**Rail battery transfer cart, 10 t, with two lifting columns**

**Who needs it, and why**
- A heavy-machinery workshop moves long rotors between bays. The hall crane does it today, and blocks the hall.
- It needs a battery cart that drives under a rotor, lifts it by its journals and carries it along either of two crossing tracks.

**The work**
- 10 t, half on each journal. Journals are 160 mm in diameter, held at 4,570 mm centres, with 4,200 mm between shoulders and 4,840 mm overall.
- It waits on a stand with its axis 2,850 mm above the floor, and must rise to at least 3,400 mm.
- The stand is 2,700 mm wide and reaches 150 mm behind the axis. The cart enters from behind.
- One bay's lift table sets work on a fixed lower rest directly below the lifted position, axis at 2,600 ± 25 mm. This rest must weigh each end.

**Tracks**
- 24 kg/m rails, flush with the floor, at 5,340 mm and 2,200 mm centres. Grooves take 20 mm flanges.
- Flat steel plates at rail height lie at the crossings.
- Standing wheel load: 60 kN at most.

**Duty**
- 15 m/min; stops within ±5 mm of floor marks.
- 4.8 hours between charges at 1.5 kW average, from the shop's 48 V chargers.
- Indoors, with metal dust.

**Size**
- At most 7.0 m by 3.8 m over everything; 3.0 m high when empty and lowered.

**Safety**
- Radio control. Emergency stops at both columns, the panel and the radio.
- Stops for people in its path on either track.

**Maker, volume and cost**
- One cart a year, built to order.
- Build cost aim: 90,000 euros.
- The maker is a steel fabricator with a machine shop. Its lathe takes 300 mm diameter; its paint booth takes pieces 4 m long.

The designer's answer:

**What the stand, the journals and the rails fix**

Each journal brings 5,000 × 9.81 = 49 kN. The rail centres put the four wheels at x = ±2,670 and y = ±1,100. The stand fills the floor under the work and reaches 150 mm behind its axis, so the frame must stay clear there.

I place the work's axis at y = −335. The front wheels then take (1,100 + 335) / 2,200 = 65% of the payload, or 32 kN each. An own mass of about 6.5 t, shared evenly, adds 16 kN. That makes 48 kN a wheel, so four wheels are enough.

**A frame open at the front**

A closed rectangular frame would be stiffer, but its front beam would run into the stand. A flat deck under the work fails the same way. So the plan is a shallow C: two end frames with long noses, joined by a centre deck behind the work. The deck's edge lies 197 mm behind the axis, and the steps leave 3,068 mm between them for the 2,700 mm stand.

The load stands 385 mm inboard of the wheels, which bends the centre deck with 49 × 0.385 = 19 kN m. Two box girders with four webs of 8 × 540 mm carry it: 19 × 10⁶ / (4 × 388,800) = 12 MPa, before own weight. Their depth follows from the wheel units, which must fit under the same deck.

**Changing track at a crossing**

One way is a second set of wheels, pushed down by jacks. It would have to lift 16.5 t clear of 20 mm flanges, and needs four more wheels of 48 kN plus four jacks. I steer the four wheels through 90 degrees instead. On the crossing plates they stand on their flanges, free of the rail, and can swivel.

The flanges touch about 48 mm from the steering axis. On dry steel at a friction of 0.5, turning takes 48,000 × 0.5 × 0.048 = 1,150 N m, and I allow 50 N m for the slewing ring. A 400 W motor at 3,000 rpm gives 1.27 N m. Through 250:1 at 85% and the 5:1 ring gear at 95%, that becomes 1,280 N m. The margin is thin, and the drive's peak of 1,900 N m would put 400 N m on a 280 N m gearbox. A quarter turn takes about 6.5 s. A pin on the fork runs between two fixed pins at −5 and 95 degrees, which guard the cables.

**Driving four wheels**

Rolling at 2% of the laden weight takes 3.2 kN, and reaching 0.25 m/s in 3.5 s takes 1.2 kN more. That is about 190 N m a wheel. A 750 W motor at 1,500 rpm gives 4.8 N m, or 425 N m through a 105:1 reducer at 85%. On the 350 mm tread its rated speed is 15.7 m/min, which the drive holds to 15.

Motor and reducer sit on opposite cheeks of the fork, joined by a toothed quill shaft through the hollow axle. This balances the unit about its steering axis better than one long gearmotor would. Two 22214 spherical roller bearings share the wheel load and forgive small errors of the welded fork.

The wheels are 390 mm over their flanges, too large for the lathe. They are sand cast in 42CrMo4 with stock round the groove, milled, hardened and ground. Axles, housings and covers fit the lathe and are turned.

**Lifting beside the journal**

A rod directly under the journal would see no bending, but it would pass through the lower rest. So the rod stands 290 mm further out, and the saddle overhangs: 49 × 0.29 = 14.2 kN m. A screw jack would need a separate guide for that moment. A hydraulic cylinder can guide its own rod.

The 110 mm rod has a 100 mm spigot, which sees 14.2 × 10⁶ / 98,200 = 145 MPa in tempered 42CrMo4. Raised, the piston's foot and the gland's top are 0.70 m apart, so each takes at least 20 kN sideways. That is why the piston is 400 mm long.

Load, saddle, rod and friction ask about 56 kN, or 4.6 MPa on the 125 mm piston. Two cylinders at 10 mm/s need 14.7 L/min; the pack gives 15, with relief at 8 MPa. A flow divider keeps the ends about level, and a load-holding valve in each cylinder holds them.

The column is a 560 × 250 mm box of 12 mm plate. What stands on its top sets its size: the cylinder's 230 mm flange and the 250 mm load cell stand side by side, with 35 mm between them. A brace stiffens it from front to back.

**A lower rest that weighs**

The lower V stands on a 10 t pancake load cell. The head block clears the cylinder's gland by 5 mm all round, so no load passes into the gland. A journal near the V's lip would overload the cell sideways. Four stops, set 0.1 mm under the block, catch the tilt. What they take is missing from the reading, so a touch on any of them voids it. For this, a piece of copper-clad laminate is glued under the block over each stop, its copper split in two, and a disc of the same laminate on the stop's head bridges the halves. The four contacts of a head share one input. The feeler gauge that sets a gap also closes its contact, and so tests the wire. While the cell reads a load or a contact is closed, that saddle cannot be lowered.

**Three weldments for a 4 m booth**

The frame is 6.2 m long, so it splits into a centre deck and two end frames. Each splice has ten M20 bolts and two dowels. One dowel enters a hole and the other a slot, so both fit without forcing.

For a single cart, laser-cut and folded plate needs no tooling and serves the cost aim. S355 goes into girders, beams, columns, heads and saddles, S235 into deck plates, skins, skirts and braces. On sharp cut edges paint would be thin and hands could be cut, so the plate drawings call for all edges within reach to be rounded before painting: to 2 mm, and to 0.5 mm where the plate is 4 mm or less. Welding moves plates, so wheel pads, splice plates and column tops are faced afterwards. Shims of 2 mm nominal level the wheels.

**Battery, controls and cables**

Lithium would save weight that the rails do not need saved. Eight 6 V, 200 Ah lead-acid blocks hold 9.6 kWh and cost less. They sit in a drawer at the rear, with slots at the top of the bay for the charging gas.

Four laser scanners stand on the corners. Five stop buttons, the radio's stop and the scanners open one safety relay, which takes the torque off all eight drives; brakes and holding valves then close. Motor cables hang in loops from the frame to clamps on each fork, with slack for a quarter turn. Oil hoses rise inside the columns.

**Assembly and service**

The weldments are machined, painted, dowelled and bolted. Each wheel unit is built on the bench and bolted up from below. Then come cylinders, load cells, heads and saddles, then cabinets and cables, and the battery last. Hatches in the rear skirts reach the rear wheel units. Both drawers pull out 600 mm.

**Check against the brief**

- Payload: to be tested with 125% at rest. Lifting 10 t takes 6.4 of 8 MPa with hose losses; at 125% the girders see 1.25 × 12 = 15 MPa before own weight and the spigot 1.25 × 145 = 181 MPa, against yields of 355 and 550. Fatigue at the spigot's sharp shoulder must be worked out before release.
- Journals: met at 4,570 mm centres, with 25 mm free at each shoulder and 20 mm at each end.
- Lifting height: met. The journal axis runs from 2,745 to 3,495 mm on the track, and 20 mm higher on a crossing.
- Stand: met, with 47 mm free behind it and 184 mm at each side. The lowered saddles pass 50 mm under the journals on a crossing.
- Lower rest: met, at 2,591 mm on the track and 2,611 mm on a crossing. Weighing: to be tested; it reads low when a journal lies near the lip and the stops take load, and their contacts then void the reading until the journal is set nearer the middle.
- Rails: met for centres and grooves; the 20 mm climb onto the crossing plates is missed, for at a square edge the front pair needs 2 × 48 × 86 / 175 = 47 kN of push, and the drives give 4 × 0.425 / 0.195 = 8.7 kN. Before release I must settle with the workshop that its grooves ramp up to each plate over 700 mm, which takes 162 × 20 / 700 + 3.2 = 7.8 kN; that climb is to be tested. Standing wheel load: 48 of 60 kN on level rails, on an estimated own mass; what uneven rails add must be worked out from their levels.
- Speed: met, with 15.7 m/min rated for 15. Stopping within ±5 mm: to be tested.
- Running time: met on nominal capacity; 7.2 of 9.6 kWh is used. Blocks aged to 80% hold only 7.7 kWh, so their maker must confirm the discharge, or larger ones go in. A 48 V socket takes the shop's charger.
- Size: met. It is 6.35 by 3.36 m over sensor ledge and scanners, and 2.72 m high when lowered. The longest weldment is 3.25 m, for the 4 m booth.
- Dust and safety functions: to be tested. The radio receiver, stop buttons and scanners are in the model.
- Cost: not costed; quotes must be set against the 90,000 euros. Plate work, catalogue drives and lead-acid blocks serve it.

Weak spots still open: the steering margin on dry plates, where turning must be measured, and a larger gearmotor fitted if it takes over 1,280 N m; floor clearance of only 30 mm on the track, and 20 mm under the position switches, which the workshop must check against its floor. The model still lacks the groove ramps, which are due before release. A brake stop gives 4 × 8 × 105 / 0.175 = 19 kN. With the work raised, that throws roughly 10 kN more onto each leading front wheel; I must ask whether the rails take 58 kN then.

design.py (build123d, millimetres) builds the pieces and their assembly, and ends with product, the parts list, where each made piece names the folder of its shop programs. Its other words: bodies: what moves as one, the first standing still; joins: how the copies of a body hold; joints: a tree, each at 0 in the pose drawn; stops: copies that meet at the end of a range; couples: gears, screws, belts and cables; rolls: how it runs on the floor; cables: drawn only; order: each copy with the way it comes from, and how far; show: about six seconds of the product at work; along: threaded on before the wire is fixed; bends: pressed aside as the other moves; carries: the load of its use; yearly: how many are made in a year; spec: the ratings, loads, sizes and flows of such a product; drives: what moves each axis; tools: tool points with their payload. Part 1 of 6:

FILE: design.py
"""Rail battery transfer cart for 10 t: a C-shaped frame on four steered drive wheels, with two hydraulic lifting columns."""
import math

from build123d import *


# ---- Platform. x runs along the deck, y along the end beams, z = 0 is the floor.
LENGTH, WIDTH, DECK_Z, CLEARANCE = 6200, 3250, 600, 50
BEAM_W, CORNER, LIP = 630, 100, 8  # end beam, its chamfers, and how far the deck stands out over the skirts
DECK_T, SKIN_T, SKIN_R = 10, 8, 12
WEB_T, SPLICE_T, PAD_T = 12, 20, 23  # splice plates and wheel pads are faced after welding
UNDER_Z = DECK_Z - DECK_T
DEPTH, MID_Z = UNDER_Z - CLEARANCE, (UNDER_Z + CLEARANCE) / 2
END_X, SIDE_Y = LENGTH / 2 - LIP, WIDTH / 2 - LIP
INSIDE_X, INSIDE_Y = END_X - SKIN_T, SIDE_Y - SKIN_T
NOSE_X = LENGTH / 2 - BEAM_W + LIP
SKIRT_CORNER = CORNER - 5
FRONT_Y, NOTCH_Y = -130, 0  # the deck's front, and the back of the notch at each splice
BOX_X, NOTCH_X = 1275, 1465
SPLICE_X = (BOX_X + NOTCH_X) / 2
BAY_Y, BAY_TOP_Y, BAY_FOOT_Y, BAY_Z, BAY_R = 680, 1490, 1560, 475, 25  # open wheel bay
STEP_X, STEP_Z, STEP_T, STEP_R = 1540, 210, 6, 8
GIRDER_W, GIRDER_YS, FLANGE_Z = 200, (NOTCH_Y, BAY_Y - 200), CLEARANCE + 10  # two box girders
GIRDER_WEB_YS = [y + far for y in GIRDER_YS for far in (0, GIRDER_W - SKIN_T)]
CROSS_X, RIB_H, END_RIB_X = 450, 100, 1900  # cross beams and deck ribs
SPLICE_BOLTS = [(y, MID_Z + v * 200) for y in (250, 430, 730, 1540) for v in (-1, 1)] + [(250, MID_Z), (430, MID_Z)]  # M20
SPLICE_DOWELS, SPLICE_DOWEL_D, DOWEL_SLOT_L = [(730, MID_Z), (1540, MID_Z)], 20, 24
SPLICE_WINDOW = (1120, MID_Z, 640, 280)  # centre y, z, width, height
WAY_Z, WAY_W, WAY_H, WAY_D = 390, 200, 100, 110  # slots and holes for cables and hoses
WAY_X, BEAM_WAY_X, WAY_Y, WEB_WAY_YS = 2310, 2580, 900, (-105, 340)
LOOP_WAYS = {"wheel": (15, -25, 12), "steer": (-25, -10, 12), "scanner": (20, 30, 6)}  # each cable's place in a bulkhead's grommet, and its diameter
VENT_D = 12  # in each hollow that is welded shut
NOSE_EYE_X, NOSE_EYE_Z, DECK_EYE = 2780, 415, (1450, 620)
EYE_WASHER, JACK_PAD_W, JACK_PAD_T = (17, 50, 3), 150, 25
BAY_HATCH_X, BAY_HATCH_Z, BAY_HATCH, BAY_COVER = 2740, 220, (440, 260), (480, 300)  # to each rear wheel unit
BAY_SCREWS = [(u * 230, v * 140) for u in (-1, 1) for v in (-1, 1)]  # M6
SCANNER_Z, SCANNER_SIZE, SCANNER_MOUNT, SCANNER_PITCH = 392, (130, 120, 70), (105, 100, 25), 70
SCANNER_KNOB = (20, 14)

# ---- Column, head block and saddle
COL_X0, COL_W, COL_Y, COL_D, COL_TOP_Z, COL_T, COL_CAP_T = 2130, 560, -335, 250, 2315, 12, 23
COL_X1, COL_Y0, COL_Y1 = COL_X0 + COL_W, COL_Y - COL_D / 2, COL_Y + COL_D / 2
COL_H, COL_MID, COL_LIP = COL_TOP_Z - COL_CAP_T - DECK_Z, COL_X0 + COL_W / 2, 5
COL_INSET = 3  # the narrow plates of column and head block stand back between the wide ones, which leaves a seam down each corner
BRACE, BRACE_WALL, BRACE_X, BRACE_ANGLE, BRACE_RUN = 80, 5, 2570, 55, 980  # run: from the column to the middle of the foot
BRACE_L = BRACE_RUN / math.cos(math.radians(BRACE_ANGLE))
HATCH_X, HATCH_Z, HATCH, HATCH_COVER, HATCH_T, HATCH_R = 2530, 950, (220, 260), (280, 320), 3, 40  # for the hose fittings and the lowering knob
HATCH_SCREWS = [(u * 125, v * 145) for u in (-1, 1) for v in (-1, 1)]  # M6
JUNCTION_X, JUNCTION_Z, JUNCTION = 2380, 2175, (200, 175, 150)
JUNCTION_SCREWS = [(u * 115, 0) for u in (-1, 1)]  # M6
AERIAL_AT, AERIAL_L = (-60, 110), 150  # on the junction box
STATION_XS, STATION_Z, STATION, STATION_WAY_D = (COL_X0 + 120, COL_X1 - 90), 1300, (75, 150, 55), 20  # stop buttons and lamps
STATION_SCREWS = [(0, v * 87) for v in (-1, 1)]  # M6
RESET_AT = (COL_X1 - 50, 1160)  # x and z of the reset button on each column, M22 x 1.5
CONDUIT_D, CONDUIT_HOLE, CONDUIT_HOLE_D = 25, (2360, -160), 34
CLIP_ZS, CLIP_W, CLIP_T, CLIP_REACH = (1050, 1750), 16, 3, 26
ROD_X, ROD_D, STROKE = 2575, 110, 750
BORE_D, BARREL_D, GLAND_L, PISTON_L, BARREL_FOOT, GUIDE_BAR = 125, 146, 80, 400, 40, 36  # the piston has a stop tube, for the saddle's overhang
BARREL_L = GLAND_L + PISTON_L + STROKE + BARREL_FOOT
CYL_FLANGE_D, CYL_FLANGE_T, CYL_NOSE_D, CYL_NOSE_H, GLAND_CAP_T = 230, 25, 170, 223, 12
NOSE_GAP = 5  # round the gland's nose, so that the head block rests on its load cell alone
PIPE_D, PIPE_X, VALVE, PORT_X, FITTING = 16, -88, (120, 60, 60), 42, (26, 30)  # G1/2 ports
STROKE_HEAD, PRESSURE_HEAD, VALVE_KNOB, VALVE_FACE_X = (34, 40), (22, 30), (28, 28), 20
CELL_X, CELL_D, CELL_H, CELL_HUB_D, CELL_PLUG = 2300, 250, 65, 120, (22, 15)
HEAD_Z, HEAD_H, HEAD_BASE_T, HEAD_END_DROP, VEE_RIB_T = 2390, 170, 20, 20, 20
HEAD_FLOOR_Z, HEAD_WALL_H = HEAD_Z + HEAD_BASE_T, HEAD_H - HEAD_BASE_T
HEAD_SCREWS = [(u * 35, v * 16) for u in (-1, 1) for v in (-1, 1)]  # M16 into the load cell's hub
HEAD_STOPS, HEAD_STOP_L, HEAD_STOP_GAP = [(u * 140, v * 70) for u in (-1, 1) for v in (-1, 1)], 90, 0.1  # M16 tilt stops round the load cell, set by feeler gauge and locked
STOP_CONTACT, STOP_BRIDGE_D, STOP_CLAD_T, STOP_LEAD_U = (46, 28), 24, 1.6, 22  # copper-clad laminate over each stop and on its head; the leads are soldered so far from the stop's axis
HEAD_STOP_TOP = HEAD_Z - 2 * STOP_CLAD_T - HEAD_STOP_GAP - COL_TOP_Z  # of a stop's own head, over the column
HEAD_DRAINS, HEAD_DRAIN_D = [(COL_X1 - 35, v * 90) for v in (-1, 1)], 10
VEE_ANGLE, VEE_L, VEE_START, VEE_W, SEAT_T, LINER_T, LINER_L = 35, 330, 45, 90, 12, 15, 300
VEE_RIB_XS = [COL_X0 + COL_INSET + k * (VEE_L - COL_INSET - VEE_RIB_T) / 2 for k in range(3)]
INNER_W = COL_D - 2 * COL_T
VEE_DEPTH = INNER_W / 2 * math.tan(math.radians(VEE_ANGLE))
LINER_SCREWS = [(u * 100, 0) for u in (-1, 1)]  # M8
HEAD_PLUG_AT, HEAD_PLUG_D, TILT_AT = (COL_X0 + 35, 25), 16, (COL_MID, 35)  # x, and height over the head's floor
SADDLE_Z, SADDLE_H, SADDLE_TOP_T, SADDLE_T = 3345, 125, 15, 10  # underside of the walls, raised
SADDLE_WALL_H, SADDLE_INNER_W = SADDLE_H - SADDLE_TOP_T, COL_D - 2 * SADDLE_T
SADDLE_TOP_Z = SADDLE_Z + SADDLE_WALL_H
TROUGH_L, TROUGH_HALF, TROUGH_T, TROUGH_R, TROUGH_DROP = 310, 72, 10, 16, 82
BOSS_D, BOSS_H, SET_SCREW_Z = 150, 138, 16
SPIGOT_D, BOSS_PLATE_Z, RUN_OUT_D, RUN_OUT_L = 100, 30, 101, 6  # the boss is bored H7 after welding, as far as its run-out
SET_SCREW_L, DOG_D, DOG_L, DOG_DEPTH = 30, 12, 8, 7  # ISO 4028 M16, whose dog enters the rod's spigot

# ---- Wheel unit. Its own x is the axle, with the motor toward +x.
WHEEL_X, WHEEL_Y = 2670, 1100
TREAD_D, TREAD_W, WHEEL_FLANGE_D, WHEEL_W, HUB_W = 350, 70, 390, 110, 90  # for 24 kg/m rail
FLANK_ANGLE, ROOT_R, TIP_R = 15, 6, 4  # the flanges open toward their tips, and lead the rail's head in
AXLE_Z = WHEEL_FLANGE_D / 2  # the cart stands on a crossing, where the wheels run on their flanges and can swivel
RIM_D, HUB_D, WHEEL_WEB_T, WHEEL_DRAFT, WHEEL_FILLET, WHEEL_CHAMFER = 270, 140, 36, 10, 12, 2
SEAT_D, JOURNAL_D, COLLAR_D, STUB_D, AXLE_BORE = 80, 70, 90, 60, 25
SEAT_FIT, JOURNAL_FIT, SLIP = 0.05, 0.02, 0.03  # r6 and m6 over size; a keyed slip fit under size
BEARING_D, BEARING_W, BEARING_X = 125, 31, 67  # 22214
SEAL_D, SEAL_W, END_SEAL_D, END_SEAL_W = 110, 12, 80, 8  # on the collar and on the axle's ends
NUT_D, NUT_W, AXLE_PITCH, RELIEF_D, RELIEF_W = 92, 12, 2, 67, 4  # KM14
NUT_X = BEARING_X + BEARING_W
SHIM_T, END_FLOAT = 2, 0.1  # two rings locate the bearing on the reducer's side; the other has none, and floats
SEAT_X0, SEAT_X1 = BEARING_X - SHIM_T - END_FLOAT / 2, NUT_X + SHIM_T + END_FLOAT / 2
THREAD_END, NOSE_END, STUB_END = NUT_X + NUT_W + 2, 124, 178
WHEEL_KEY, STUB_KEY = (22, 14, 9, 80), (18, 11, 7, 50)  # DIN 6885: width, height, depth in the shaft, length
STUB_KEY_X, KEY_GAP, KEY_FIT = -151, 0.4, 0.04  # a shaft's keyway is P9, so much narrower than its key
CHEEK_X, CHEEK_T, CHEEK_TOP_W, CHEEK_FOOT_W, CHEEK_FOOT_Z = 60, 23, 300, 240, 125
HOUSING_D, HOUSING_FLANGE_D, HOUSING_PILOT_D, HOUSING_SINK = 150, 230, 162, 13
HOUSING_X0, HOUSING_X1, FLANGE_X = HUB_W / 2 + 5, NOSE_END + 2, CHEEK_X + CHEEK_T
HOUSING_SCREWS = [(u * 40, v * 92) for u in (-1, 1) for v in (-1, 1)]  # M12
CAP_X, CAP_TAP = THREAD_END + 2, 14  # the bearing cover's seat, and the depth of its M6 threads
NIPPLE_X, NIPPLE_DEPTH = 107, 10  # M8 x 1; the grease enters behind the cover, passes through the bearing, and leaves under the inner seal, whose lip faces the wheel
REDUCER_W, REDUCER_UP, REDUCER_DOWN, REDUCER_L, REDUCER_BOSS_D, REDUCER_BOSS_UP, REDUCER_COVER_D = 270, 190, 140, 70, 190, 25, 100
REDUCER_X = HOUSING_X1 + 4  # the reducer hangs on the axle, clear of the housing
REDUCER_RATIO, OUTPUT_D, OUTPUT_NECK_D, OUTPUT_L, INPUT_D, INPUT_COLLAR_D, INPUT_L, CASE_LIP = 105, 100, 80, 50, 50, 60, 28, 4
TORQUE_PINS = [(-150, v * 100) for v in (-1, 1)]  # M16; an axle's own x points down
TORQUE_PIN_D, TORQUE_BUSH, TORQUE_WASHER = 40, (30, 46, 52), (17.5, 56, 5)  # bore, outside, length
BUSH_FIT, BUSH_COLLAR_T, EYE_RECESS_D = 0.4, 4, 60  # a bush's collar and its washer are wider than the reducer's eye, and keep the reducer on the axle
QUILL_MODULE, QUILL_TEETH, QUILL_TEETH_L, QUILL_NECK_D, QUILL_NECK_L = 1, 18, 22, 15, 16
SOCKET_L, ROTOR_NOSE, BUFFER_D, BUFFER_T = 25, 6, 12, 3  # the quill's sockets, and the rubber buffers that centre it between their floors
QUILL_X0, QUILL_X1 = BUFFER_T - REDUCER_X - OUTPUT_L - 1 - SOCKET_L, HOUSING_X1 + ROTOR_NOSE + SOCKET_L - BUFFER_T
MOTOR_D, MOTOR_L, MOTOR_FLANGE_T, ROTOR_D, MOTOR_SHAFT_D, COWL_L = 150, 156, 16, 80, 35, 92
MOTOR_WASHER = (13, 24, 3)  # bore, outside, thickness; spreads a screw's load on the motor's aluminium flange
BRAKE_D, BRAKE_DISC_T, BRAKE_PLATE_T, BRAKE_COIL_L, ENCODER_D, ENCODER_L, TAIL_D = 120, 8, 8, 32, 58, 32, 15
BRAKE_LEVER_L, BRAKE_LEVER_D = 140, 10
MOTOR_PLUG_X, MOTOR_PLUG_R, PLUG_D = 90, 105, 26  # on top of the motor
FORK_Z, FORK_T, FORK_W, FORK_L, FORK_LUG_R = 395, 23, 270, 330, 70
RING_Z, RING_H, RING_STEP, RACE_D, RING_BORE, BALL_D = FORK_Z + FORK_T, 45, 10, 270, 180, 20
BASE_Z, BASE_T, BASE_W, BASE_L, BASE_HOLE_D = RING_Z + RING_H + RING_STEP, 24, 350, 700, 284
BASE_BOLTS = [(u * 145, v * 320) for u in (-1, 1) for v in (-1, 1)]  # M20
BASE_DOWELS, DOWEL_D, DOWEL_FIT = [(0, v * 300) for v in (-1, 1)], 12, 0.03  # a hole that keeps its dowel is reamed so much under size
RING_DOWELS, RING_DOWEL_DOWN = [(u * 110, 0) for u in (-1, 1)], 14
UNIT_SLOT_L = 16  # of each pair of dowels, one slips into a hole and the other into a slot that points at it
PAD_SHIM_T = 2  # picked to level the four wheels
PAD_Z, PAD_HALF, PAD_RIB_X, PAD_RIB_T = BASE_Z + BASE_T + PAD_SHIM_T, WHEEL_Y - BAY_Y, WHEEL_X - BRACE_X, 20
TENON_L, TENON_H, TENON_GAP, TENON_YS = 70, 14, 0.5, [k * 160 for k in range(-2, 3)]  # a rib's tenons end 9 short of the pad's face, and are slot-welded from there
STEER_RANGE, STOP_R, STOP_PIN, STOP_DEPTH = (-5, 95), 240, (25, 60), 20  # a pin on the fork runs between two in the base plate
FORK_STOP_ANGLE = -sum(STEER_RANGE) / 2
BASE_STOP_ANGLE = FORK_STOP_ANGLE + STEER_RANGE[1] + 2 * math.degrees(math.asin(STOP_PIN[0] / 2 / STOP_R))
FORK_STOP, *BASE_STOPS = [(STOP_R * math.cos(math.radians(a)), STOP_R * math.sin(math.radians(a))) for a in (FORK_STOP_ANGLE, -BASE_STOP_ANGLE, BASE_STOP_ANGLE)]
MODULE, RING_TEETH, PINION_TEETH, PINION_ROOT_R, BACKLASH = 4, 100, 20, 2, 0.2
STEER_ANGLE, STEER_R = 120, MODULE * (RING_TEETH + PINION_TEETH) / 2
STEER_AT = (STEER_R * math.cos(math.radians(STEER_ANGLE)), STEER_R * math.sin(math.radians(STEER_ANGLE)))
PINION_Z, PINION_W, PINION_BORE, PINION_RECESS_D, PINION_RECESS = RING_Z + RING_STEP, 38, 26, 40, 12
SPLINE_D, SPLINE_W, SPLINE_GAP, SPLINE_R = 32, 6, 0.3, 0.5  # ISO 14, 6 x 26 x 32
GUARD_R, GUARD_T, GUARD_H, GUARD_GAP, GUARD_EAR_T = 47, 3, 53, 3, 4  # hood over the pinion
GUARD_SCREWS = [((GUARD_R + 10) * math.cos(a), (GUARD_R + 10) * math.sin(a)) for a in (math.radians(STEER_ANGLE + side * 75) for side in (-1, 1))]  # M5
CLAMP, CLAMP_WAY, CLAMP_TAP = (48, 16, 26), 14, 12  # cable clamp: size, its ways from screw and foot, depth of the M6 thread
FORK_CLAMP_X, FORK_CLAMP_Y, FORK_CLAMP_Z, REDUCER_CLAMP_Z = 60, 80, FORK_Z + 7, 96
CLAMP_SEATS = [((FORK_CLAMP_X, FORK_L / 2), (0, 1)), *(((u * FORK_W / 2, FORK_CLAMP_Y), (u, 0)) for u in (1, -1)),
               *(((u * FORK_CLAMP_X, -FORK_L / 2), (0, -1)) for u in (-1, 1))]  # round the edge of a fork's top, and the way that each faces
STEER_RATIO, GEARBOX_D, GEARBOX_L, ADAPTER_L, STEER_MOTOR_D, STEER_MOTOR_L = 250, 105, 120, 65, 80, 140
STEER_PILOT_D, STEER_SHAFT_D, STEER_PLUG_Z, STEER_PLUG_R = 50, 38, 170, 60

# ---- End cabinets and the sensor ledge. A cabinet's own z points out of its door.
CAB_Y, CAB_Z, DOOR_W, DOOR_H, DOOR_DEPTH, DOOR_T = 90, 273, 460, 330, 12, 1.5
CAB_INSET, CAB_DEPTH, CAB_T, SEAM_GAP = 7, 220, 2, 0.5
CAB_W, CAB_H = DOOR_W - 2 * CAB_INSET, DOOR_H - 2 * CAB_INSET
GASKET_W, DOOR_GASKET_T, PANEL_GASKET_T, PANEL_GAP = 10, 15, 6, 4  # foam, which a cabinet's rim squeezes by a third
OPENING_W, OPENING_Z, FRAME_W, FRAME_T = 500, 455, 660, 10
FRAME_Z = OPENING_Z + (FRAME_W - OPENING_W) / 2  # the frame is as wide over the opening as beside it
CAB_X = INSIDE_X - CAB_DEPTH - DOOR_DEPTH
CAB_SCREWS = [(u * 75, v) for u in (-1, 1) for v in (-55, 135)]  # M8
ENTRY, ENTRY_V, CAB_ENTRIES = (120, 50), -115, (-150, 0, 150)  # cable entries
MOUNT_T, MOUNT_V0, MOUNT_V1, FOOT_T, FOOT_L = 6, -75, 150, 3, 14  # mounting plates and the feet of what they carry
HINGE_V, HINGE_L, HINGE_D, HINGE_PIN_D, HINGE_RISE = 85, 50, 10, 5, 6
LOCK_V, LOCK_PLATE, LOCK_L, CAM_L, CAM_W, CAM_T = -120, (96, 30, 5), 22, 33, 20, 3
KEEPER, RAMP_L, RAMP_ANGLE = (40, 20, 5), 10, 20
LEDGE_W, LEDGE_L, LEDGE_T, POST, POST_WALL, POST_H, POST_PITCH = 95, 660, 12, 40, 3, 287, 590
POSTS = [(POST / 2, v * POST_PITCH / 2) for v in (-1, 1)]
PROX_X, PROX_PITCH, PROX_D, PROX_TOP, PROX_DOWN = 64, 180, 18, 36, 22
PROX_YS = [(k - 1.5) * PROX_PITCH for k in range(4)]
LEDGE_WAY_Z, LEDGE_WAY_D = 88, 36
BAR_L = 260  # a short ledge under the left cabinet, for the two middle switches

# ---- Rear bays of the centre deck: battery, main cabinet and power pack
BAY_X = (CROSS_X + SKIN_T + SPLICE_X - SPLICE_T) / 2
PORT_W, DRAWER_PORT_W, PORT_Z0, PORT_Z1, COVER, COVER_T = 810, 846, 76, 470, (870, 430), 4
COVER_SCREWS = [(u * 420, v * 160) for u in (-1, 1) for v in (-1, 1)]  # M8
GAS_VENT, GAS_VENT_PITCH, GAS_VENT_Z = (110, 12), 140, UNDER_Z - 12  # six slots at the very top of each bay
FLOOR_T = 6
TRAY, TRAY_T, TRAY_R, TRAY_Z = (790, 560, 140), 4, 5, PORT_Z0 + 6
SLING_D, SLING_HOLES = 30, [(v * 220, 105) for v in (-1, 1)]  # in both sides of a tray
SLIDE_W, SLIDE_H, SLIDE_L, SLIDE_TRAVEL, SLIDE_FLANGE, SLIDE_LEVER = 24, 76, 900, 600, 12, (6, 18, 28)
SLIDE_Z, SLIDE_MID, SLIDE_SCREW_YS, TRAY_SCREW_YS = PORT_Z0 + SLIDE_H / 2, 13, [-40 - k * 270 for k in range(4)], (-220, 0, 220)  # M8
HANDLE_PITCH, HANDLE_H, HANDLE_D, HANDLE_U, HANDLE_Z, PANEL_HANDLE_U = 128, 48, 14, 300, 115, 355  # M8
PLUG, PLUG_AT, PLUG_PIN, BRACKET = (70, 40, 45), (-270, 70), (10, 20), (130, 110, 8)
PLUG_SCREWS = [(u * 45, 0) for u in (-1, 1)]  # M5
TRAY_SCREW_US, TRAY_SCREW_Z, TIE_X, ROW_Y, NEST_T, TIE_ROD_L = (-200, 200), 55, 375, 130, 10, 276  # M8
TIES = [(u * TIE_X, v * ROW_Y) for v in (-1, 1) for u in (-1, 1)]
BLOCK, PACKING_T, POLE_Y, POLE, TIE_BAR = (180, 260, 242), 3, 85, (18, 18), (778, 40, 20)
TIE_BAR_WALL, POLE_CAP, POLE_CAP_BORE, FUSE_X, FUSE_PILOT_D = 2, (30, 28), 17.5, -230, 3.8
NEST = (4 * BLOCK[0] + 2 * PACKING_T, 2 * BLOCK[1] + 2 * PACKING_T)
TANK, TANK_LUG_T, PUMP_MOTOR, PUMP_AXIS_Z, PUMP_X, PUMP_Y = (700, 400, 150), 8, (150, 270), 85, -20, -70
MANIFOLD, MANIFOLD_AT, HOSE_XS = (200, 80, 110), (245, 100), (-75, -25, 25, 75)
MAIN, MAIN_ENTRIES = (780, 370, 220), (-250, -80, 80, 250)
MAIN_Y = SIDE_Y - MAIN[2] - PANEL_GAP
MAIN_SCREWS = [(u * 360, v) for u in (-1, 1) for v in (-55, 135)]  # M8
BOARD, BOARD_AT, SPACER_H = (100, 160, 1.6), (280, 40), 10
BOARD_SCREWS = [(u * 45, v * 75) for u in (-1, 1) for v in (-1, 1)]  # M3
BOARD_PLUGS = {name: (u * 42, 60 - 24 * k) for u, names in ((-1, ("supply", "main contactor", "pump contactor", "stop", "radio", "pilot")), (1, ("screen", "reset", "lamp", "valve", "right bus", "left bus")))
               for k, name in enumerate(names)}
# Switchgear: width, height, depth, and where it sits on its mounting plate; two M5 screws each
FUSE, CONTACTOR, RESISTOR, BUS_BLOCK, CONVERTER = (36, 130, 36), (60, 100, 60), (30, 130, 30), (70, 130, 40), (70, 150, 45)
RELAY, RADIO, DRIVE, IO_MODULE, TERMINALS = (70, 100, 70), (56, 110, 35), (55, 150, 110), (110, 40, 50), (110, 50, 40)
GEAR_V, STUD = 40, (12, 14)
BRANCH_U, RESISTOR_U, CONTACTOR_US, BUS_U, CONVERTER_U, RELAY_U, RADIO_U = -327, -222, (-273, -171, -105), -34, 42, 118, 187
MAIN_GEAR = [(BRANCH_U, FUSE), (RESISTOR_U, RESISTOR), *((u, CONTACTOR) for u in CONTACTOR_US), (BUS_U, BUS_BLOCK), (CONVERTER_U, CONVERTER), (RELAY_U, RELAY), (RADIO_U, RADIO)]
WHEEL_DRIVE_U, STEER_DRIVE_U, SAFE_V, IO_V, TERMINALS_V = 185, 120, 110, 40, -35
MAIN_FEET = [(u, GEAR_V + k * (size[1] + FOOT_L) / 2) for u, size in MAIN_GEAR for k in (-1, 1)]
CAB_FEET = [(s * u, GEAR_V + k * (DRIVE[1] + FOOT_L) / 2) for s in (-1, 1) for u in (WHEEL_DRIVE_U, STEER_DRIVE_U) for k in (-1, 1)] + [
    (0, v + k * (size[1] + FOOT_L) / 2) for v, size in ((SAFE_V, IO_MODULE), (IO_V, IO_MODULE), (TERMINALS_V, TERMINALS)) for k in (-1, 1)]
FUSE_FEET = [(FUSE_X + k * (FUSE[1] + FOOT_L) / 2, 0) for k in (-1, 1)]  # tapping screws 4.8, in a tie bar
# Operator's panel
SCREEN_AT, SCREEN, SCREEN_CUT, SCREEN_DEPTH = (200, 70), (215, 155, 6), (185, 125), 35
SCREEN_SCREWS = [(u * 100, v * 70) for u in (-1, 1) for v in (-1, 1)]  # M4
BUTTON_D, BUTTON_DEPTH, STOP_AT, KEY_AT, LAMP_AT = 22, 40, (-20, 100), (120, -70), (280, -70)
ISOLATOR_AT, SOCKET_AT, INSERT_D, INSERT_FLANGE, INSERT_DEPTH = (-290, -20), (-150, -50), 52, (72, 72, 5), 40
INSERT_SCREWS = [(u * 28, u * 28) for u in (-1, 1)]  # M4

# ---- Fasteners: clearance holes, and head diameter, head height and key of each kind
CLEAR = {3: 3.4, 4: 4.5, 5: 5.5, 6: 6.6, 8: 9, 10: 11, 12: 13.5, 16: 17.5, 20: 22}
PITCH = {3: 0.5, 4: 0.7, 5: 0.8, 6: 1, 8: 1.25, 10: 1.5, 12: 1.75, 16: 2, 20: 2.5}
CAP_HEAD = {3: (5.5, 3, 2.5), 5: (8.5, 5, 4), 6: (10, 6, 5), 8: (13, 8, 6), 10: (16, 10, 8), 12: (18, 12, 10), 16: (24, 16, 14)}
BUTTON_HEAD = {4: (7.6, 2.2, 2.5), 6: (10.5, 3.3, 4), 8: (14, 4.4, 5)}
SUNK_HEAD = {6: (13.4, 4), 8: (17.9, 5)}
HEX_HEAD = {8: (13, 5.3, 6.8), 16: (24, 10, 14.8), 20: (30, 12.5, 18)}  # across flats, bolt head, nut
LEAD_IN = 1
# Splice bolts and the screws of wheel units and lifts are grade 10.9, set with a torque wrench; every screw in a tapped hole has medium threadlocker.


def circle_of(count, diameter):
    """Places on a bolt circle, half a pitch off the x axis."""
    return [(diameter / 2 * math.cos(a), diameter / 2 * math.sin(a)) for a in (math.pi * (2 * k + 1) / count for k in range(count))]


def shifted(points, x, y=0):
    return [(x + u, y + v) for u, v in points]


CYL_BOLTS, CELL_SCREWS = circle_of(8, 200), circle_of(8, 210)  # M16, M12
GLAND_SCREWS = circle_of(12, 146)  # M8
CAP_SCREWS = circle_of(4, 145)  # M6
OUTER_RING_SCREWS, INNER_RING_SCREWS, STEER_SCREWS = circle_of(8, 318), circle_of(8, 220), circle_of(4, 70)  # M12, M12, M8
WEB_HOLES = circle_of(8, (HUB_D + RIM_D) / 2)  # for clamping the wheel on the mill

# Outer faces of the folded plates, in plan; the trough's in cross-section
FRONT_SKIRT = [(NOSE_X, -SIDE_Y), (END_X - SKIRT_CORNER, -SIDE_Y), (END_X, SKIRT_CORNER - SIDE_Y), (END_X, CAB_Y - FRAME_W / 2)]
REAR_SKIRT = [(END_X, CAB_Y + FRAME_W / 2), (END_X, SIDE_Y - SKIRT_CORNER), (END_X - SKIRT_CORNER, SIDE_Y), (SPLICE_X, SIDE_Y)]
APRON = [(NOTCH_X, NOTCH_Y), (NOTCH_X, FRONT_Y), (COL_X0, FRONT_Y)]
FRONT_BOX = [(-BOX_X, NOTCH_Y), (-BOX_X, FRONT_Y), (BOX_X, FRONT_Y), (BOX_X, NOTCH_Y)]
STEP_RISER = [(STEP_X, FRONT_Y), (STEP_X, COL_Y0), (COL_X0, COL_Y0)]
TROUGH = [(-TROUGH_HALF, TROUGH_HALF), (0, 0), (TROUGH_HALF, TROUGH_HALF)]

ON_FLOOR = (Align.CENTER, Align.CENTER, Align.MIN)
HANGING = (Align.CENTER, Align.CENTER, Align.MAX)


# ======== Sketches and features that several pieces use
def span(u0, u1, v0, v1):
    """A rectangle between two corners."""
    with BuildSketch(mode=Mode.PRIVATE) as s:
        with Locations((u0, v0)):
            Rectangle(u1 - u0, v1 - v0, align=Align.MIN)
    return s.sketch


def circles(points, diameter):
    with BuildSketch(mode=Mode.PRIVATE) as s:
        with Locations(*points):
            Circle(diameter / 2)
    return s.sketch


def slots(points, length, width, rotation=0):
    with BuildSketch(mode=Mode.PRIVATE) as s:
        with Locations(*points):
            SlotOverall(length, width, rotation=rotation)
    return s.sketch


def near(vertices, points):
    return [v for v in vertices if any(math.dist((v.X, v.Y), p) < 0.01 for p in points)]


def folded(corners, thickness, radius):
    """Section of a plate whose outer face follows the corners, turning left at each."""
    points = [Vector(*c) for c in corners]
    normals = [Vector(0, 0, 1).cross(b - a).normalized() for a, b in zip(points, points[1:])]
    mitres = [normals[0], *((m + n) / (1 + m.dot(n)) for m, n in zip(normals, normals[1:])), normals[-1]]
    inner = [tuple(p + m * thickness)[:2] for p, m in zip(points, mitres)]
    with BuildSketch(mode=Mode.PRIVATE) as s:
        Polygon(*corners, *inner[::-1], align=None)
        fillet(near(s.vertices(), corners[1:-1]), radius + thickness)
        fillet(near(s.vertices(), inner[1:-1]), radius)
    return s.sketch


def turned(*outline):
    """Half section of a round piece from (diameter, z) corners, to be revolved about z."""
    with BuildSketch(Plane.XZ, mode=Mode.PRIVATE) as s:
        Polygon(*[(d / 2, z) for d, z in outline], align=None)
    return s.sketch


def ring_outline(bore, outside, length, lead_in=LEAD_IN):
    """The outside, upward, and the bore, downward, of a ring with four chamfers."""
    return ([(outside - 2 * lead_in, 0), (outside, lead_in), (outside, length - lead_in), (outside - 2 * lead_in, length)],
            [(bore + 2 * lead_in, length), (bore, length - lead_in), (bore, lead_in), (bore + 2 * lead_in, 0)])


def pan(width, height, depth, thickness, radius, closed=False):
    """A sheet with four sides folded up, notched square at the corners; closed, its sides lap there, to be welded."""
    edge = radius + thickness
    with BuildPart(mode=Mode.PRIVATE) as p:
        for plane, across, along, reach in ((Plane.XZ, width, height, height / 2 - thickness - SEAM_GAP), (Plane.YZ, height, width, width / 2)):
            section = folded([(-across / 2, depth), (-across / 2, 0), (across / 2, 0), (across / 2, depth)], thickness, radius)
            extrude(plane * section, amount=along / 2 - edge, both=True)
            for side in (-across / 2, across / 2 - thickness) if closed else ():
                extrude(plane * span(side, side + thickness, edge, depth), amount=reach, both=True)
    return p.part


def spur_gear(teeth, phase=0, module=MODULE, backlash=BACKLASH, shift=0):
    """Involute teeth of 20 degrees, the first one at the phase angle; a socket's have tips and roots shifted outward."""
    pitch_r, pressure = module * teeth / 2, math.radians(20)
    base_r, root_r, tip_r = pitch_r * math.cos(pressure), pitch_r - 1.25 * module + shift, pitch_r + module + shift
    start_r = max(base_r, root_r)
    involute = lambda angle: math.tan(angle) - angle
    half = lambda r: (math.pi * module / 2 - backlash) / (2 * pitch_r) + involute(pressure) - involute(math.acos(base_r / max(r, base_r)))
    at = lambda r, angle: (r * math.cos(angle), r * math.sin(angle))
    radii, step = [start_r + (tip_r - start_r) * k / 4 for k in range(5)], 2 * math.pi / teeth
    with BuildSketch(mode=Mode.PRIVATE) as s:
        with BuildLine():
            for middle in (math.radians(phase) + k * step for k in range(teeth)):
                for side in (-1, 1):
                    Spline(*[at(r, middle + side * half(r)) for r in radii])
                    if start_r > root_r:
                        Line(at(root_r, middle + side * half(root_r)), at(start_r, middle + side * half(start_r)))
                ThreePointArc(at(tip_r, middle - half(tip_r)), at(tip_r, middle), at(tip_r, middle + half(tip_r)))
                ThreePointArc(at(root_r, middle + half(root_r)), at(root_r, middle + step / 2), at(root_r, middle + step - half(root_r)))
        make_face()
    return s.sketch


def keyway_top(bore, key):
    """From a hub's axis to the top of its keyway."""
    return bore / 2 - key[2] + key[1] + KEY_GAP


def hub_keyway(bore, key):
    return span(0, keyway_top(bore, key), -key[0] / 2, key[0] / 2)


def shaft_keyway(diameter, key, z):
    """The floor of a round-ended keyway on the +x side of a shaft along z."""
    return Plane.YZ.offset(diameter / 2 - key[2]) * slots([(0, z)], key[3], key[0] - KEY_FIT, 90)


def blind_threads(plane, points, size, depth):
    """Tapped holes under a plane, drilled three pitches deeper."""
    with BuildPart(mode=Mode.PRIVATE) as p:
        extrude(plane * circles(points, size), amount=-depth)
        extrude(plane * circles(points, size - PITCH[size]), amount=-depth - 3 * PITCH[size])
    return p.part


def splines(length, width):
    """Three bars across the axis, which make six splines."""
    with BuildSketch(mode=Mode.PRIVATE) as s:
        with PolarLocations(0, 3):
            RectangleRounded(length, width, SPLINE_R)
    return s.sketch


def quill_socket(z):
    """The toothed socket for one end of the quill shaft, from its mouth at z, with a lead-in."""
    tip_r = QUILL_MODULE * (QUILL_TEETH / 2 + 1.25)
    with BuildPart(mode=Mode.PRIVATE) as p:
        extrude(Plane.XY.offset(z) * spur_gear(QUILL_TEETH, 0, QUILL_MODULE, 0, QUILL_MODULE / 4), amount=SOCKET_L, dir=(0, 0, 1))
        with Locations((0, 0, z)):
            Cone(tip_r + 0.5, tip_r - 2.5, 3, align=ON_FLOOR)
    return p.part


def corner_plane(sx, sy):
    """The outer face of a skirt's chamfer, at the scanner."""
    return Plane((sx * (END_X - SKIRT_CORNER / 2), sy * (SIDE_Y - SKIRT_CORNER / 2), SCANNER_Z), x_dir=(-sy, sx, 0), z_dir=(sx, sy, 0))


# ======== End frames. Upright plates are drawn as they stand: across the cart in (y, z), along it in (x, z).
def make_end_deck():
    with BuildPart() as p:
        with BuildSketch():
            Polygon((SPLICE_X, NOTCH_Y - LIP), (NOTCH_X - LIP, NOTCH_Y - LIP), (NOTCH_X - LIP, FRONT_Y - LIP), (COL_X0 - LIP, FRONT_Y - LIP),
                    (COL_X0 - LIP, COL_Y0 - LIP), (NOSE_X - LIP, COL_Y0 - LIP), (NOSE_X - LIP, -WIDTH / 2), (LENGTH / 2 - CORNER, -WIDTH / 2),
                    (LENGTH / 2, CORNER - WIDTH / 2), (LENGTH / 2, WIDTH / 2 - CORNER), (LENGTH / 2 - CORNER, WIDTH / 2), (SPLICE_X, WIDTH / 2), align=None)
            add(circles([(WAY_X, COL_Y), (ROD_X, COL_Y)], WAY_D), mode=Mode.SUBTRACT)  # hoses and cable into the column
            add(circles([CONDUIT_HOLE], CONDUIT_HOLE_D), mode=Mode.SUBTRACT)
            add(circles([(BRACE_X + BRACE / 4, COL_Y1 + BRACE_RUN)], VENT_D), mode=Mode.SUBTRACT)
            add(circles([DECK_EYE], 10), mode=Mode.SUBTRACT)  # M10
        extrude(amount=DECK_T)
    return p.part


def skirt(corners, sy):
    """A skirt folded round one corner of the cart, with the holes for the scanner and the towing eye."""
    with BuildPart() as p:
        extrude(Plane.XY.offset(CLEARANCE) * folded(corners, SKIN_T, SKIN_R), amount=DEPTH, dir=(0, 0, 1))
        with BuildSketch(corner_plane(1, sy)):
            Circle(8)
            add(circles([(0, -SCANNER_PITCH / 2), (0, SCANNER_PITCH / 2)], CLEAR[8]))
        with BuildSketch(Plane((NOSE_EYE_X, sy * SIDE_Y, NOSE_EYE_Z), z_dir=(0, sy, 0))):
            Circle(CLEAR[16] / 2)
        extrude(amount=-SKIN_T, mode=Mode.SUBTRACT)
    return p.part


def make_front_skirt_right():
    return skirt(FRONT_SKIRT, -1)


def make_front_skirt_left():
    with BuildPart() as p:
        add(skirt(FRONT_SKIRT, -1))
        mirror(about=Plane.YZ, mode=Mode.REPLACE)
    return p.part


def make_rear_skirt_right():
    with BuildPart() as p:
        add(skirt(REAR_SKIRT, 1))
        with BuildSketch(Plane.XZ.offset(-SIDE_Y)), Locations((BAY_HATCH_X, BAY_HATCH_Z)):
            RectangleRounded(*BAY_HATCH, HATCH_R)
            with Locations(*BAY_SCREWS):
                Circle(3)
        extrude(amount=SKIN_T, mode=Mode.SUBTRACT)
    return p.part


def make_rear_skirt_left():
    with BuildPart() as p:
        add(make_rear_skirt_right())
        mirror(about=Plane.YZ, mode=Mode.REPLACE)
    return p.part


def cover(size, screws):
    with BuildPart() as p:
        with BuildSketch():
            RectangleRounded(*size, 15)
            add(circles(screws, CLEAR[6]), mode=Mode.SUBTRACT)
        extrude(amount=HATCH_T)
    return p.part


def make_bay_cover():
    """Behind it are a rear wheel unit's grease nipples, plugs and brake lever, which swings toward it as the wheel turns for the cross track"""
    return cover(BAY_COVER, BAY_SCREWS)


def make_jack_pad():
    """Under each wheel's bulkhead, between cabinet wall and skirt"""
    with BuildPart() as p:
        extrude(span(CAB_X, INSIDE_X, 0, JACK_PAD_W), amount=JACK_PAD_T)
    return p.part


def make_cabinet_frame():
    with BuildPart() as p:
        with BuildSketch() as s:
            add(span(-FRAME_W / 2, FRAME_W / 2, CLEARANCE, FRAME_Z))
            add(span(-OPENING_W / 2, OPENING_W / 2, CLEARANCE, OPENING_Z), mode=Mode.SUBTRACT)
            fillet(near(s.vertices(), [(u * OPENING_W / 2, OPENING_Z) for u in (-1, 1)]), FRAME_T)
        extrude(amount=FRAME_T)
    return p.part


def make_skirt_strip():
    """Carries the skirts' face on over the cabinet's frame."""
    with BuildPart() as p:
        extrude(span(-FRAME_W / 2, FRAME_W / 2, FRAME_Z, UNDER_Z), amount=SKIN_T)
    return p.part


def make_beam_web():
    """The inner side of the end beam, arched over both wheel units."""
    with BuildPart() as p:
        with BuildSketch() as s:
            add(span(-INSIDE_Y, INSIDE_Y, CLEARANCE, UNDER_Z))
            for sy in (-1, 1):
                arch = [(sy * BAY_Y, CLEARANCE), (sy * BAY_FOOT_Y, CLEARANCE), (sy * BAY_TOP_Y, BAY_Z), (sy * BAY_Y, BAY_Z)]
                Polygon(*arch[::sy], align=None, mode=Mode.SUBTRACT)
                fillet(near(s.vertices(), arch[2:]), BAY_R)
            add(circles([(y, WAY_Z) for y in WEB_WAY_YS], WAY_D), mode=Mode.SUBTRACT)
        extrude(amount=WEB_T)
    return p.part


def make_bulkhead():
    with BuildPart() as p:
        with BuildSketch():
            add(span(NOSE_X + WEB_T, INSIDE_X, CLEARANCE, UNDER_Z))
            add(circles([(BEAM_WAY_X, WAY_Z)], WAY_D), mode=Mode.SUBTRACT)
        extrude(amount=WEB_T)
    return p.part


def make_cabinet_wall():
    """The end beam's second web, which carries the cabinet"""
    with BuildPart() as p:
        with BuildSketch():
            add(span(WEB_T - BAY_Y, BAY_Y - WEB_T, CLEARANCE, UNDER_Z))
            add(slots([(CAB_Y + u, CAB_Z + ENTRY_V) for u in CAB_ENTRIES], *ENTRY), mode=Mode.SUBTRACT)
            add(circles([(CAB_Y, LEDGE_WAY_Z)], LEDGE_WAY_D), mode=Mode.SUBTRACT)
            add(circles(shifted(CAB_SCREWS, CAB_Y, CAB_Z), 8), mode=Mode.SUBTRACT)
        extrude(amount=WEB_T)
    return p.part


def make_beam_diaphragm():
    """Under the column's wide faces, between the two webs"""
    with BuildPart() as p:
        with BuildSketch():
            add(span(NOSE_X + WEB_T, CAB_X - WEB_T, CLEARANCE, UNDER_Z))
            add(circles([(BEAM_WAY_X, WAY_Z)], WAY_D), mode=Mode.SUBTRACT)
        extrude(amount=WEB_T)
    return p.part


def make_block_front():
    with BuildPart() as p:
        extrude(span(COL_X0, NOSE_X, CLEARANCE, UNDER_Z), amount=WEB_T)
    return p.part


def make_block_side():
    with BuildPart() as p:
        extrude(span(COL_Y0 + WEB_T, NOTCH_Y, CLEARANCE, UNDER_Z), amount=WEB_T)
    return p.part


def make_block_diaphragm():
    """Under the column's rear face"""
    with BuildPart() as p:
        with BuildSketch():
            add(span(COL_X0 + WEB_T, NOSE_X, CLEARANCE, UNDER_Z))
            add(slots([(WAY_X, WAY_Z)], WAY_W, WAY_H), mode=Mode.SUBTRACT)
        extrude(amount=WEB_T)
    return p.part


def make_apron():
    with BuildPart() as p:
        extrude(folded(APRON, SKIN_T, SKIN_R), amount=DEPTH, dir=(0, 0, 1))
    return p.part


def make_step_riser():
    with BuildPart() as p:
        extrude(folded(STEP_RISER, STEP_T, STEP_R), amount=STEP_Z - STEP_T - CLEARANCE, dir=(0, 0, 1))
    return p.part


def make_step_tread():
    with BuildPart() as p:
        with BuildSketch() as s:
            add(span(STEP_X - STEP_T, COL_X0, COL_Y0 - STEP_T, FRONT_Y))
            fillet(near(s.vertices(), [(STEP_X - STEP_T, COL_Y0 - STEP_T)]), STEP_R + STEP_T)
        extrude(amount=STEP_T)
    return p.part


def make_end_girder_web():
    with BuildPart() as p:
        with BuildSketch():
            add(span(SPLICE_X + SPLICE_T, NOSE_X, CLEARANCE, UNDER_Z))
            add(slots([(WAY_X, WAY_Z)], WAY_W, WAY_H), mode=Mode.SUBTRACT)
        extrude(amount=SKIN_T)
    return p.part


def make_end_girder_flange():
    with BuildPart() as p:
        extrude(span(SPLICE_X + SPLICE_T, NOSE_X, SKIN_T, GIRDER_W - SKIN_T), amount=WEB_T)
    return p.part


def splice_outline():
    with BuildSketch(mode=Mode.PRIVATE) as s:
        add(span(NOTCH_Y - LIP, INSIDE_Y, CLEARANCE, UNDER_Z))
        with Locations(SPLICE_WINDOW[:2]):
            RectangleRounded(*SPLICE_WINDOW[2:], 50, mode=Mode.SUBTRACT)
        add(circles(SPLICE_BOLTS, CLEAR[20]), mode=Mode.SUBTRACT)
    return s.sketch


def make_splice_plate():
    """On the centre deck; it keeps both dowels."""
    with BuildPart() as p:
        with BuildSketch():
            add(splice_outline())
            add(circles(SPLICE_DOWELS, SPLICE_DOWEL_D - DOWEL_FIT), mode=Mode.SUBTRACT)
        extrude(amount=SPLICE_T)
    return p.part


def make_end_splice_plate():
    """On an end frame; one dowel slips into a hole, the other into a slot."""
    with BuildPart() as p:
        with BuildSketch():
            add(splice_outline())
            add(circles(SPLICE_DOWELS[:1], SPLICE_DOWEL_D + 2 * SLIP), mode=Mode.SUBTRACT)
            add(slots(SPLICE_DOWELS[1:], DOWEL_SLOT_L, SPLICE_DOWEL_D + 2 * SLIP), mode=Mode.SUBTRACT)
        extrude(amount=SPLICE_T)
    return p.part


def make_wheel_pad():
    """Drawn about the steering axis. It closes a shallow box with the deck, and is welded to its ribs through ten slots"""
    with BuildPart() as p:
        with BuildSketch() as s:
            add(span(NOSE_X + WEB_T - WHEEL_X, INSIDE_X - WHEEL_X, -PAD_HALF, PAD_HALF))
            chamfer(s.vertices().group_by(Axis.X)[-1], 20)
            add(circles(BASE_BOLTS, 20), mode=Mode.SUBTRACT)
            add(circles(BASE_DOWELS[:1], DOWEL_D + SLIP), mode=Mode.SUBTRACT)
            add(slots(BASE_DOWELS[1:], UNIT_SLOT_L, DOWEL_D + SLIP, 90), mode=Mode.SUBTRACT)
            add(slots([(u * PAD_RIB_X, y) for u in (-1, 1) for y in TENON_YS], TENON_L + PAD_RIB_T + 2 * TENON_GAP, PAD_RIB_T + TENON_GAP, 90), mode=Mode.SUBTRACT)
        extrude(amount=PAD_T)
    return p.part


def make_pad_rib():
    """Welded to the deck and the bulkhead before the pad is laid over its tenons"""
    with BuildPart() as p:
        with BuildSketch():
            add(span(-PAD_HALF, PAD_HALF, PAD_Z + PAD_T, UNDER_Z))
            with Locations(*[(y, PAD_Z + PAD_T) for y in TENON_YS]):
                Rectangle(TENON_L, 2 * TENON_H)
        extrude(amount=PAD_RIB_T)
    return p.part


def make_deck_rib():
    with BuildPart() as p:
        extrude(span(BAY_Y, INSIDE_Y, UNDER_Z - RIB_H, UNDER_Z), amount=SKIN_T)
    return p.part


# ======== Centre deck
def make_centre_deck():
    half = [(BOX_X + LIP, FRONT_Y - LIP), (BOX_X + LIP, NOTCH_Y - LIP), (SPLICE_X, NOTCH_Y - LIP), (SPLICE_X, WIDTH / 2)]
    with BuildPart() as p:
        with BuildSketch():
            Polygon(*half, *[(-x, y) for x, y in half[::-1]], align=None)
        extrude(amount=DECK_T)
    return p.part


def make_girder_web():
    with BuildPart() as p:
        extrude(span(SPLICE_T - SPLICE_X, SPLICE_X - SPLICE_T, CLEARANCE, UNDER_Z), amount=SKIN_T)
    return p.part

def make_girder_flange():
    with BuildPart() as p:
        with BuildSketch():
            add(span(SPLICE_T - SPLICE_X, SPLICE_X - SPLICE_T, SKIN_T, GIRDER_W - SKIN_T))
            add(circles([(0, GIRDER_W / 2)], VENT_D), mode=Mode.SUBTRACT)
        extrude(amount=WEB_T)
    return p.part


def make_girder_tie():
    with BuildPart() as p:
        extrude(span(GIRDER_YS[0] + GIRDER_W, GIRDER_YS[1], CLEARANCE, UNDER_Z), amount=SKIN_T)
    return p.part


def make_cross_beam():
    with BuildPart() as p:
        with BuildSketch():
            add(span(BAY_Y, INSIDE_Y, CLEARANCE, UNDER_Z))
            with Locations((WAY_Y, WAY_Z)):
                RectangleRounded(WAY_W + WAY_H, WAY_W, 50, mode=Mode.SUBTRACT)
        extrude(amount=SKIN_T)
    return p.part


def make_front_box():
    with BuildPart() as p:
        extrude(folded(FRONT_BOX, SKIN_T, SKIN_R), amount=DEPTH, dir=(0, 0, 1))
    return p.part


PORT_XS = (BAY_X, -BAY_X, 0)  # battery, power pack, main cabinet
PORT_SCREWS = shifted(COVER_SCREWS, PORT_XS[2], CAB_Z)


def make_rear_skin():
    with BuildPart() as p:
        with BuildSketch():
            add(span(-SPLICE_X, SPLICE_X, CLEARANCE, UNDER_Z))
            with Locations((PORT_XS[2], CAB_Z)):
                RectangleRounded(PORT_W, PORT_Z1 - PORT_Z0, SKIN_T, mode=Mode.SUBTRACT)
            with Locations(*[(x, CAB_Z) for x in PORT_XS[:2]]):
                RectangleRounded(DRAWER_PORT_W, PORT_Z1 - PORT_Z0, 2, mode=Mode.SUBTRACT)
            with Locations(*[(x, GAS_VENT_Z) for x in PORT_XS[:2]]), GridLocations(GAS_VENT_PITCH, 0, 6, 1):
                SlotOverall(*GAS_VENT, mode=Mode.SUBTRACT)
            add(circles(PORT_SCREWS, 8), mode=Mode.SUBTRACT)
        extrude(amount=SKIN_T)
    return p.part


SLIDE_SCREWS = [(u * (TRAY[0] / 2 + SLIDE_MID), SIDE_Y + y) for u in (-1, 1) for y in SLIDE_SCREW_YS]


def make_bay_floor():
    with BuildPart() as p:
        with BuildSketch():
            add(span(CROSS_X + SKIN_T, SPLICE_X - SPLICE_T, BAY_Y, INSIDE_Y))
            add(circles(shifted(SLIDE_SCREWS, BAY_X), CLEAR[8]), mode=Mode.SUBTRACT)
        extrude(amount=FLOOR_T)
    return p.part


SOCKET_SCREWS = shifted(PLUG_SCREWS, 0, TRAY_Z + PLUG_AT[1] - PORT_Z0)


def make_socket_bracket():
    """Stands on the battery bay's floor"""
    with BuildPart() as p:
        with BuildSketch() as s:
            add(span(-BRACKET[0] / 2, BRACKET[0] / 2, 0, BRACKET[1]))
            fillet(s.vertices().group_by(Axis.Y)[-1], 10)
            add(circles(SOCKET_SCREWS, 5), mode=Mode.SUBTRACT)
        extrude(amount=BRACKET[2])
    return p.part


def make_main_wall():
    """Carries the main cabinet, between the cross beams."""
    with BuildPart() as p:
        with BuildSketch():
            add(span(-CROSS_X, CROSS_X, CLEARANCE, UNDER_Z))
            add(slots([(u, CAB_Z + ENTRY_V) for u in MAIN_ENTRIES], *ENTRY), mode=Mode.SUBTRACT)
            add(circles(shifted(MAIN_SCREWS, 0, CAB_Z), 8), mode=Mode.SUBTRACT)
        extrude(amount=WEB_T)
    return p.part


# ======== Columns. Level plates are drawn with the cart's x, and y from the column's middle.
def make_column_front():
    with BuildPart() as p:
        extrude(span(COL_X0, COL_X1, DECK_Z, DECK_Z + COL_H), amount=COL_T)
    return p.part


COLUMN_BACK_SCREWS = (shifted(HATCH_SCREWS, HATCH_X, HATCH_Z) + shifted(JUNCTION_SCREWS, JUNCTION_X, JUNCTION_Z)
                      + [at for x in STATION_XS for at in shifted(STATION_SCREWS, x, STATION_Z)] + [(CONDUIT_HOLE[0] - CLIP_REACH, z) for z in CLIP_ZS])


def make_column_back():
    with BuildPart() as p:
        with BuildSketch():
            add(span(COL_X0, COL_X1, DECK_Z, DECK_Z + COL_H))
            with Locations((HATCH_X, HATCH_Z)):
                RectangleRounded(*HATCH, HATCH_R, mode=Mode.SUBTRACT)
            add(circles([(x, STATION_Z) for x in STATION_XS], STATION_WAY_D), mode=Mode.SUBTRACT)
            add(circles([RESET_AT], BUTTON_D), mode=Mode.SUBTRACT)
            add(circles(COLUMN_BACK_SCREWS, 6), mode=Mode.SUBTRACT)
        extrude(amount=COL_T)
    return p.part


def make_column_side():
    with BuildPart() as p:
        extrude(span(-INNER_W / 2, INNER_W / 2, DECK_Z, DECK_Z + COL_H), amount=COL_T)
    return p.part


def column_plan():
    return span(COL_X0 - COL_LIP, COL_X1 + COL_LIP, -COL_D / 2 - COL_LIP, COL_D / 2 + COL_LIP)


def make_column_cap():
    with BuildPart() as p:
        with BuildSketch():
            add(column_plan())
            add(circles([(ROD_X, 0)], BARREL_D + 1), mode=Mode.SUBTRACT)
            add(slots([(ROD_X + PIPE_X + 15, 0)], 70, 30), mode=Mode.SUBTRACT)  # passes the cylinder's oil pipe
            add(circles(shifted(CYL_BOLTS, ROD_X) + shifted(HEAD_STOPS, CELL_X), 16), mode=Mode.SUBTRACT)
            add(circles(shifted(CELL_SCREWS, CELL_X), 12), mode=Mode.SUBTRACT)
        extrude(amount=COL_CAP_T)
    return p.part


def make_brace():
    """Square tube along z, mitred to the deck at its foot and to the column at its top."""
    foot, top = (BRACE / 2 * math.tan(math.radians(a)) for a in (90 - BRACE_ANGLE, BRACE_ANGLE))
    with BuildPart() as p:
        with BuildSketch(Plane.XY.offset(-BRACE)):
            RectangleRounded(BRACE, BRACE, 2 * BRACE_WALL)
            RectangleRounded(BRACE - 2 * BRACE_WALL, BRACE - 2 * BRACE_WALL, BRACE_WALL, mode=Mode.SUBTRACT)
        extrude(amount=BRACE_L + 2 * BRACE)
        with BuildSketch(Plane.XZ):
            Polygon((-BRACE, 2 * foot), (BRACE, -2 * foot), (BRACE, BRACE_L + 2 * top), (-BRACE, BRACE_L - 2 * top), align=None)
        extrude(amount=BRACE, both=True, mode=Mode.INTERSECT)
    return p.part


def make_hatch_cover():
    return cover(HATCH_COVER, HATCH_SCREWS)


# ======== Head blocks
def make_head_base():
    with BuildPart() as p:
        with BuildSketch():
            add(column_plan())
            add(circles([(ROD_X, 0)], CYL_NOSE_D + 2 * NOSE_GAP), mode=Mode.SUBTRACT)
            add(circles(shifted(HEAD_SCREWS, CELL_X), CLEAR[16]), mode=Mode.SUBTRACT)
            add(circles(HEAD_DRAINS, HEAD_DRAIN_D), mode=Mode.SUBTRACT)
        extrude(amount=HEAD_BASE_T)
    return p.part


def head_wall(hole, diameter):
    with BuildPart() as p:
        with BuildSketch():
            add(span(COL_X0, COL_X1, 0, HEAD_WALL_H))
            add(circles([hole], diameter), mode=Mode.SUBTRACT)
        extrude(amount=COL_T)
    return p.part


def make_head_side():
    """In front, with the drain of the V's pocket."""
    return head_wall(HEAD_PLUG_AT, HEAD_PLUG_D)


def make_head_back():
    return head_wall(TILT_AT, PROX_D)


def make_head_end():
    with BuildPart() as p:
        extrude(span(-INNER_W / 2, INNER_W / 2, 0, HEAD_WALL_H - HEAD_END_DROP), amount=COL_T)
    return p.part
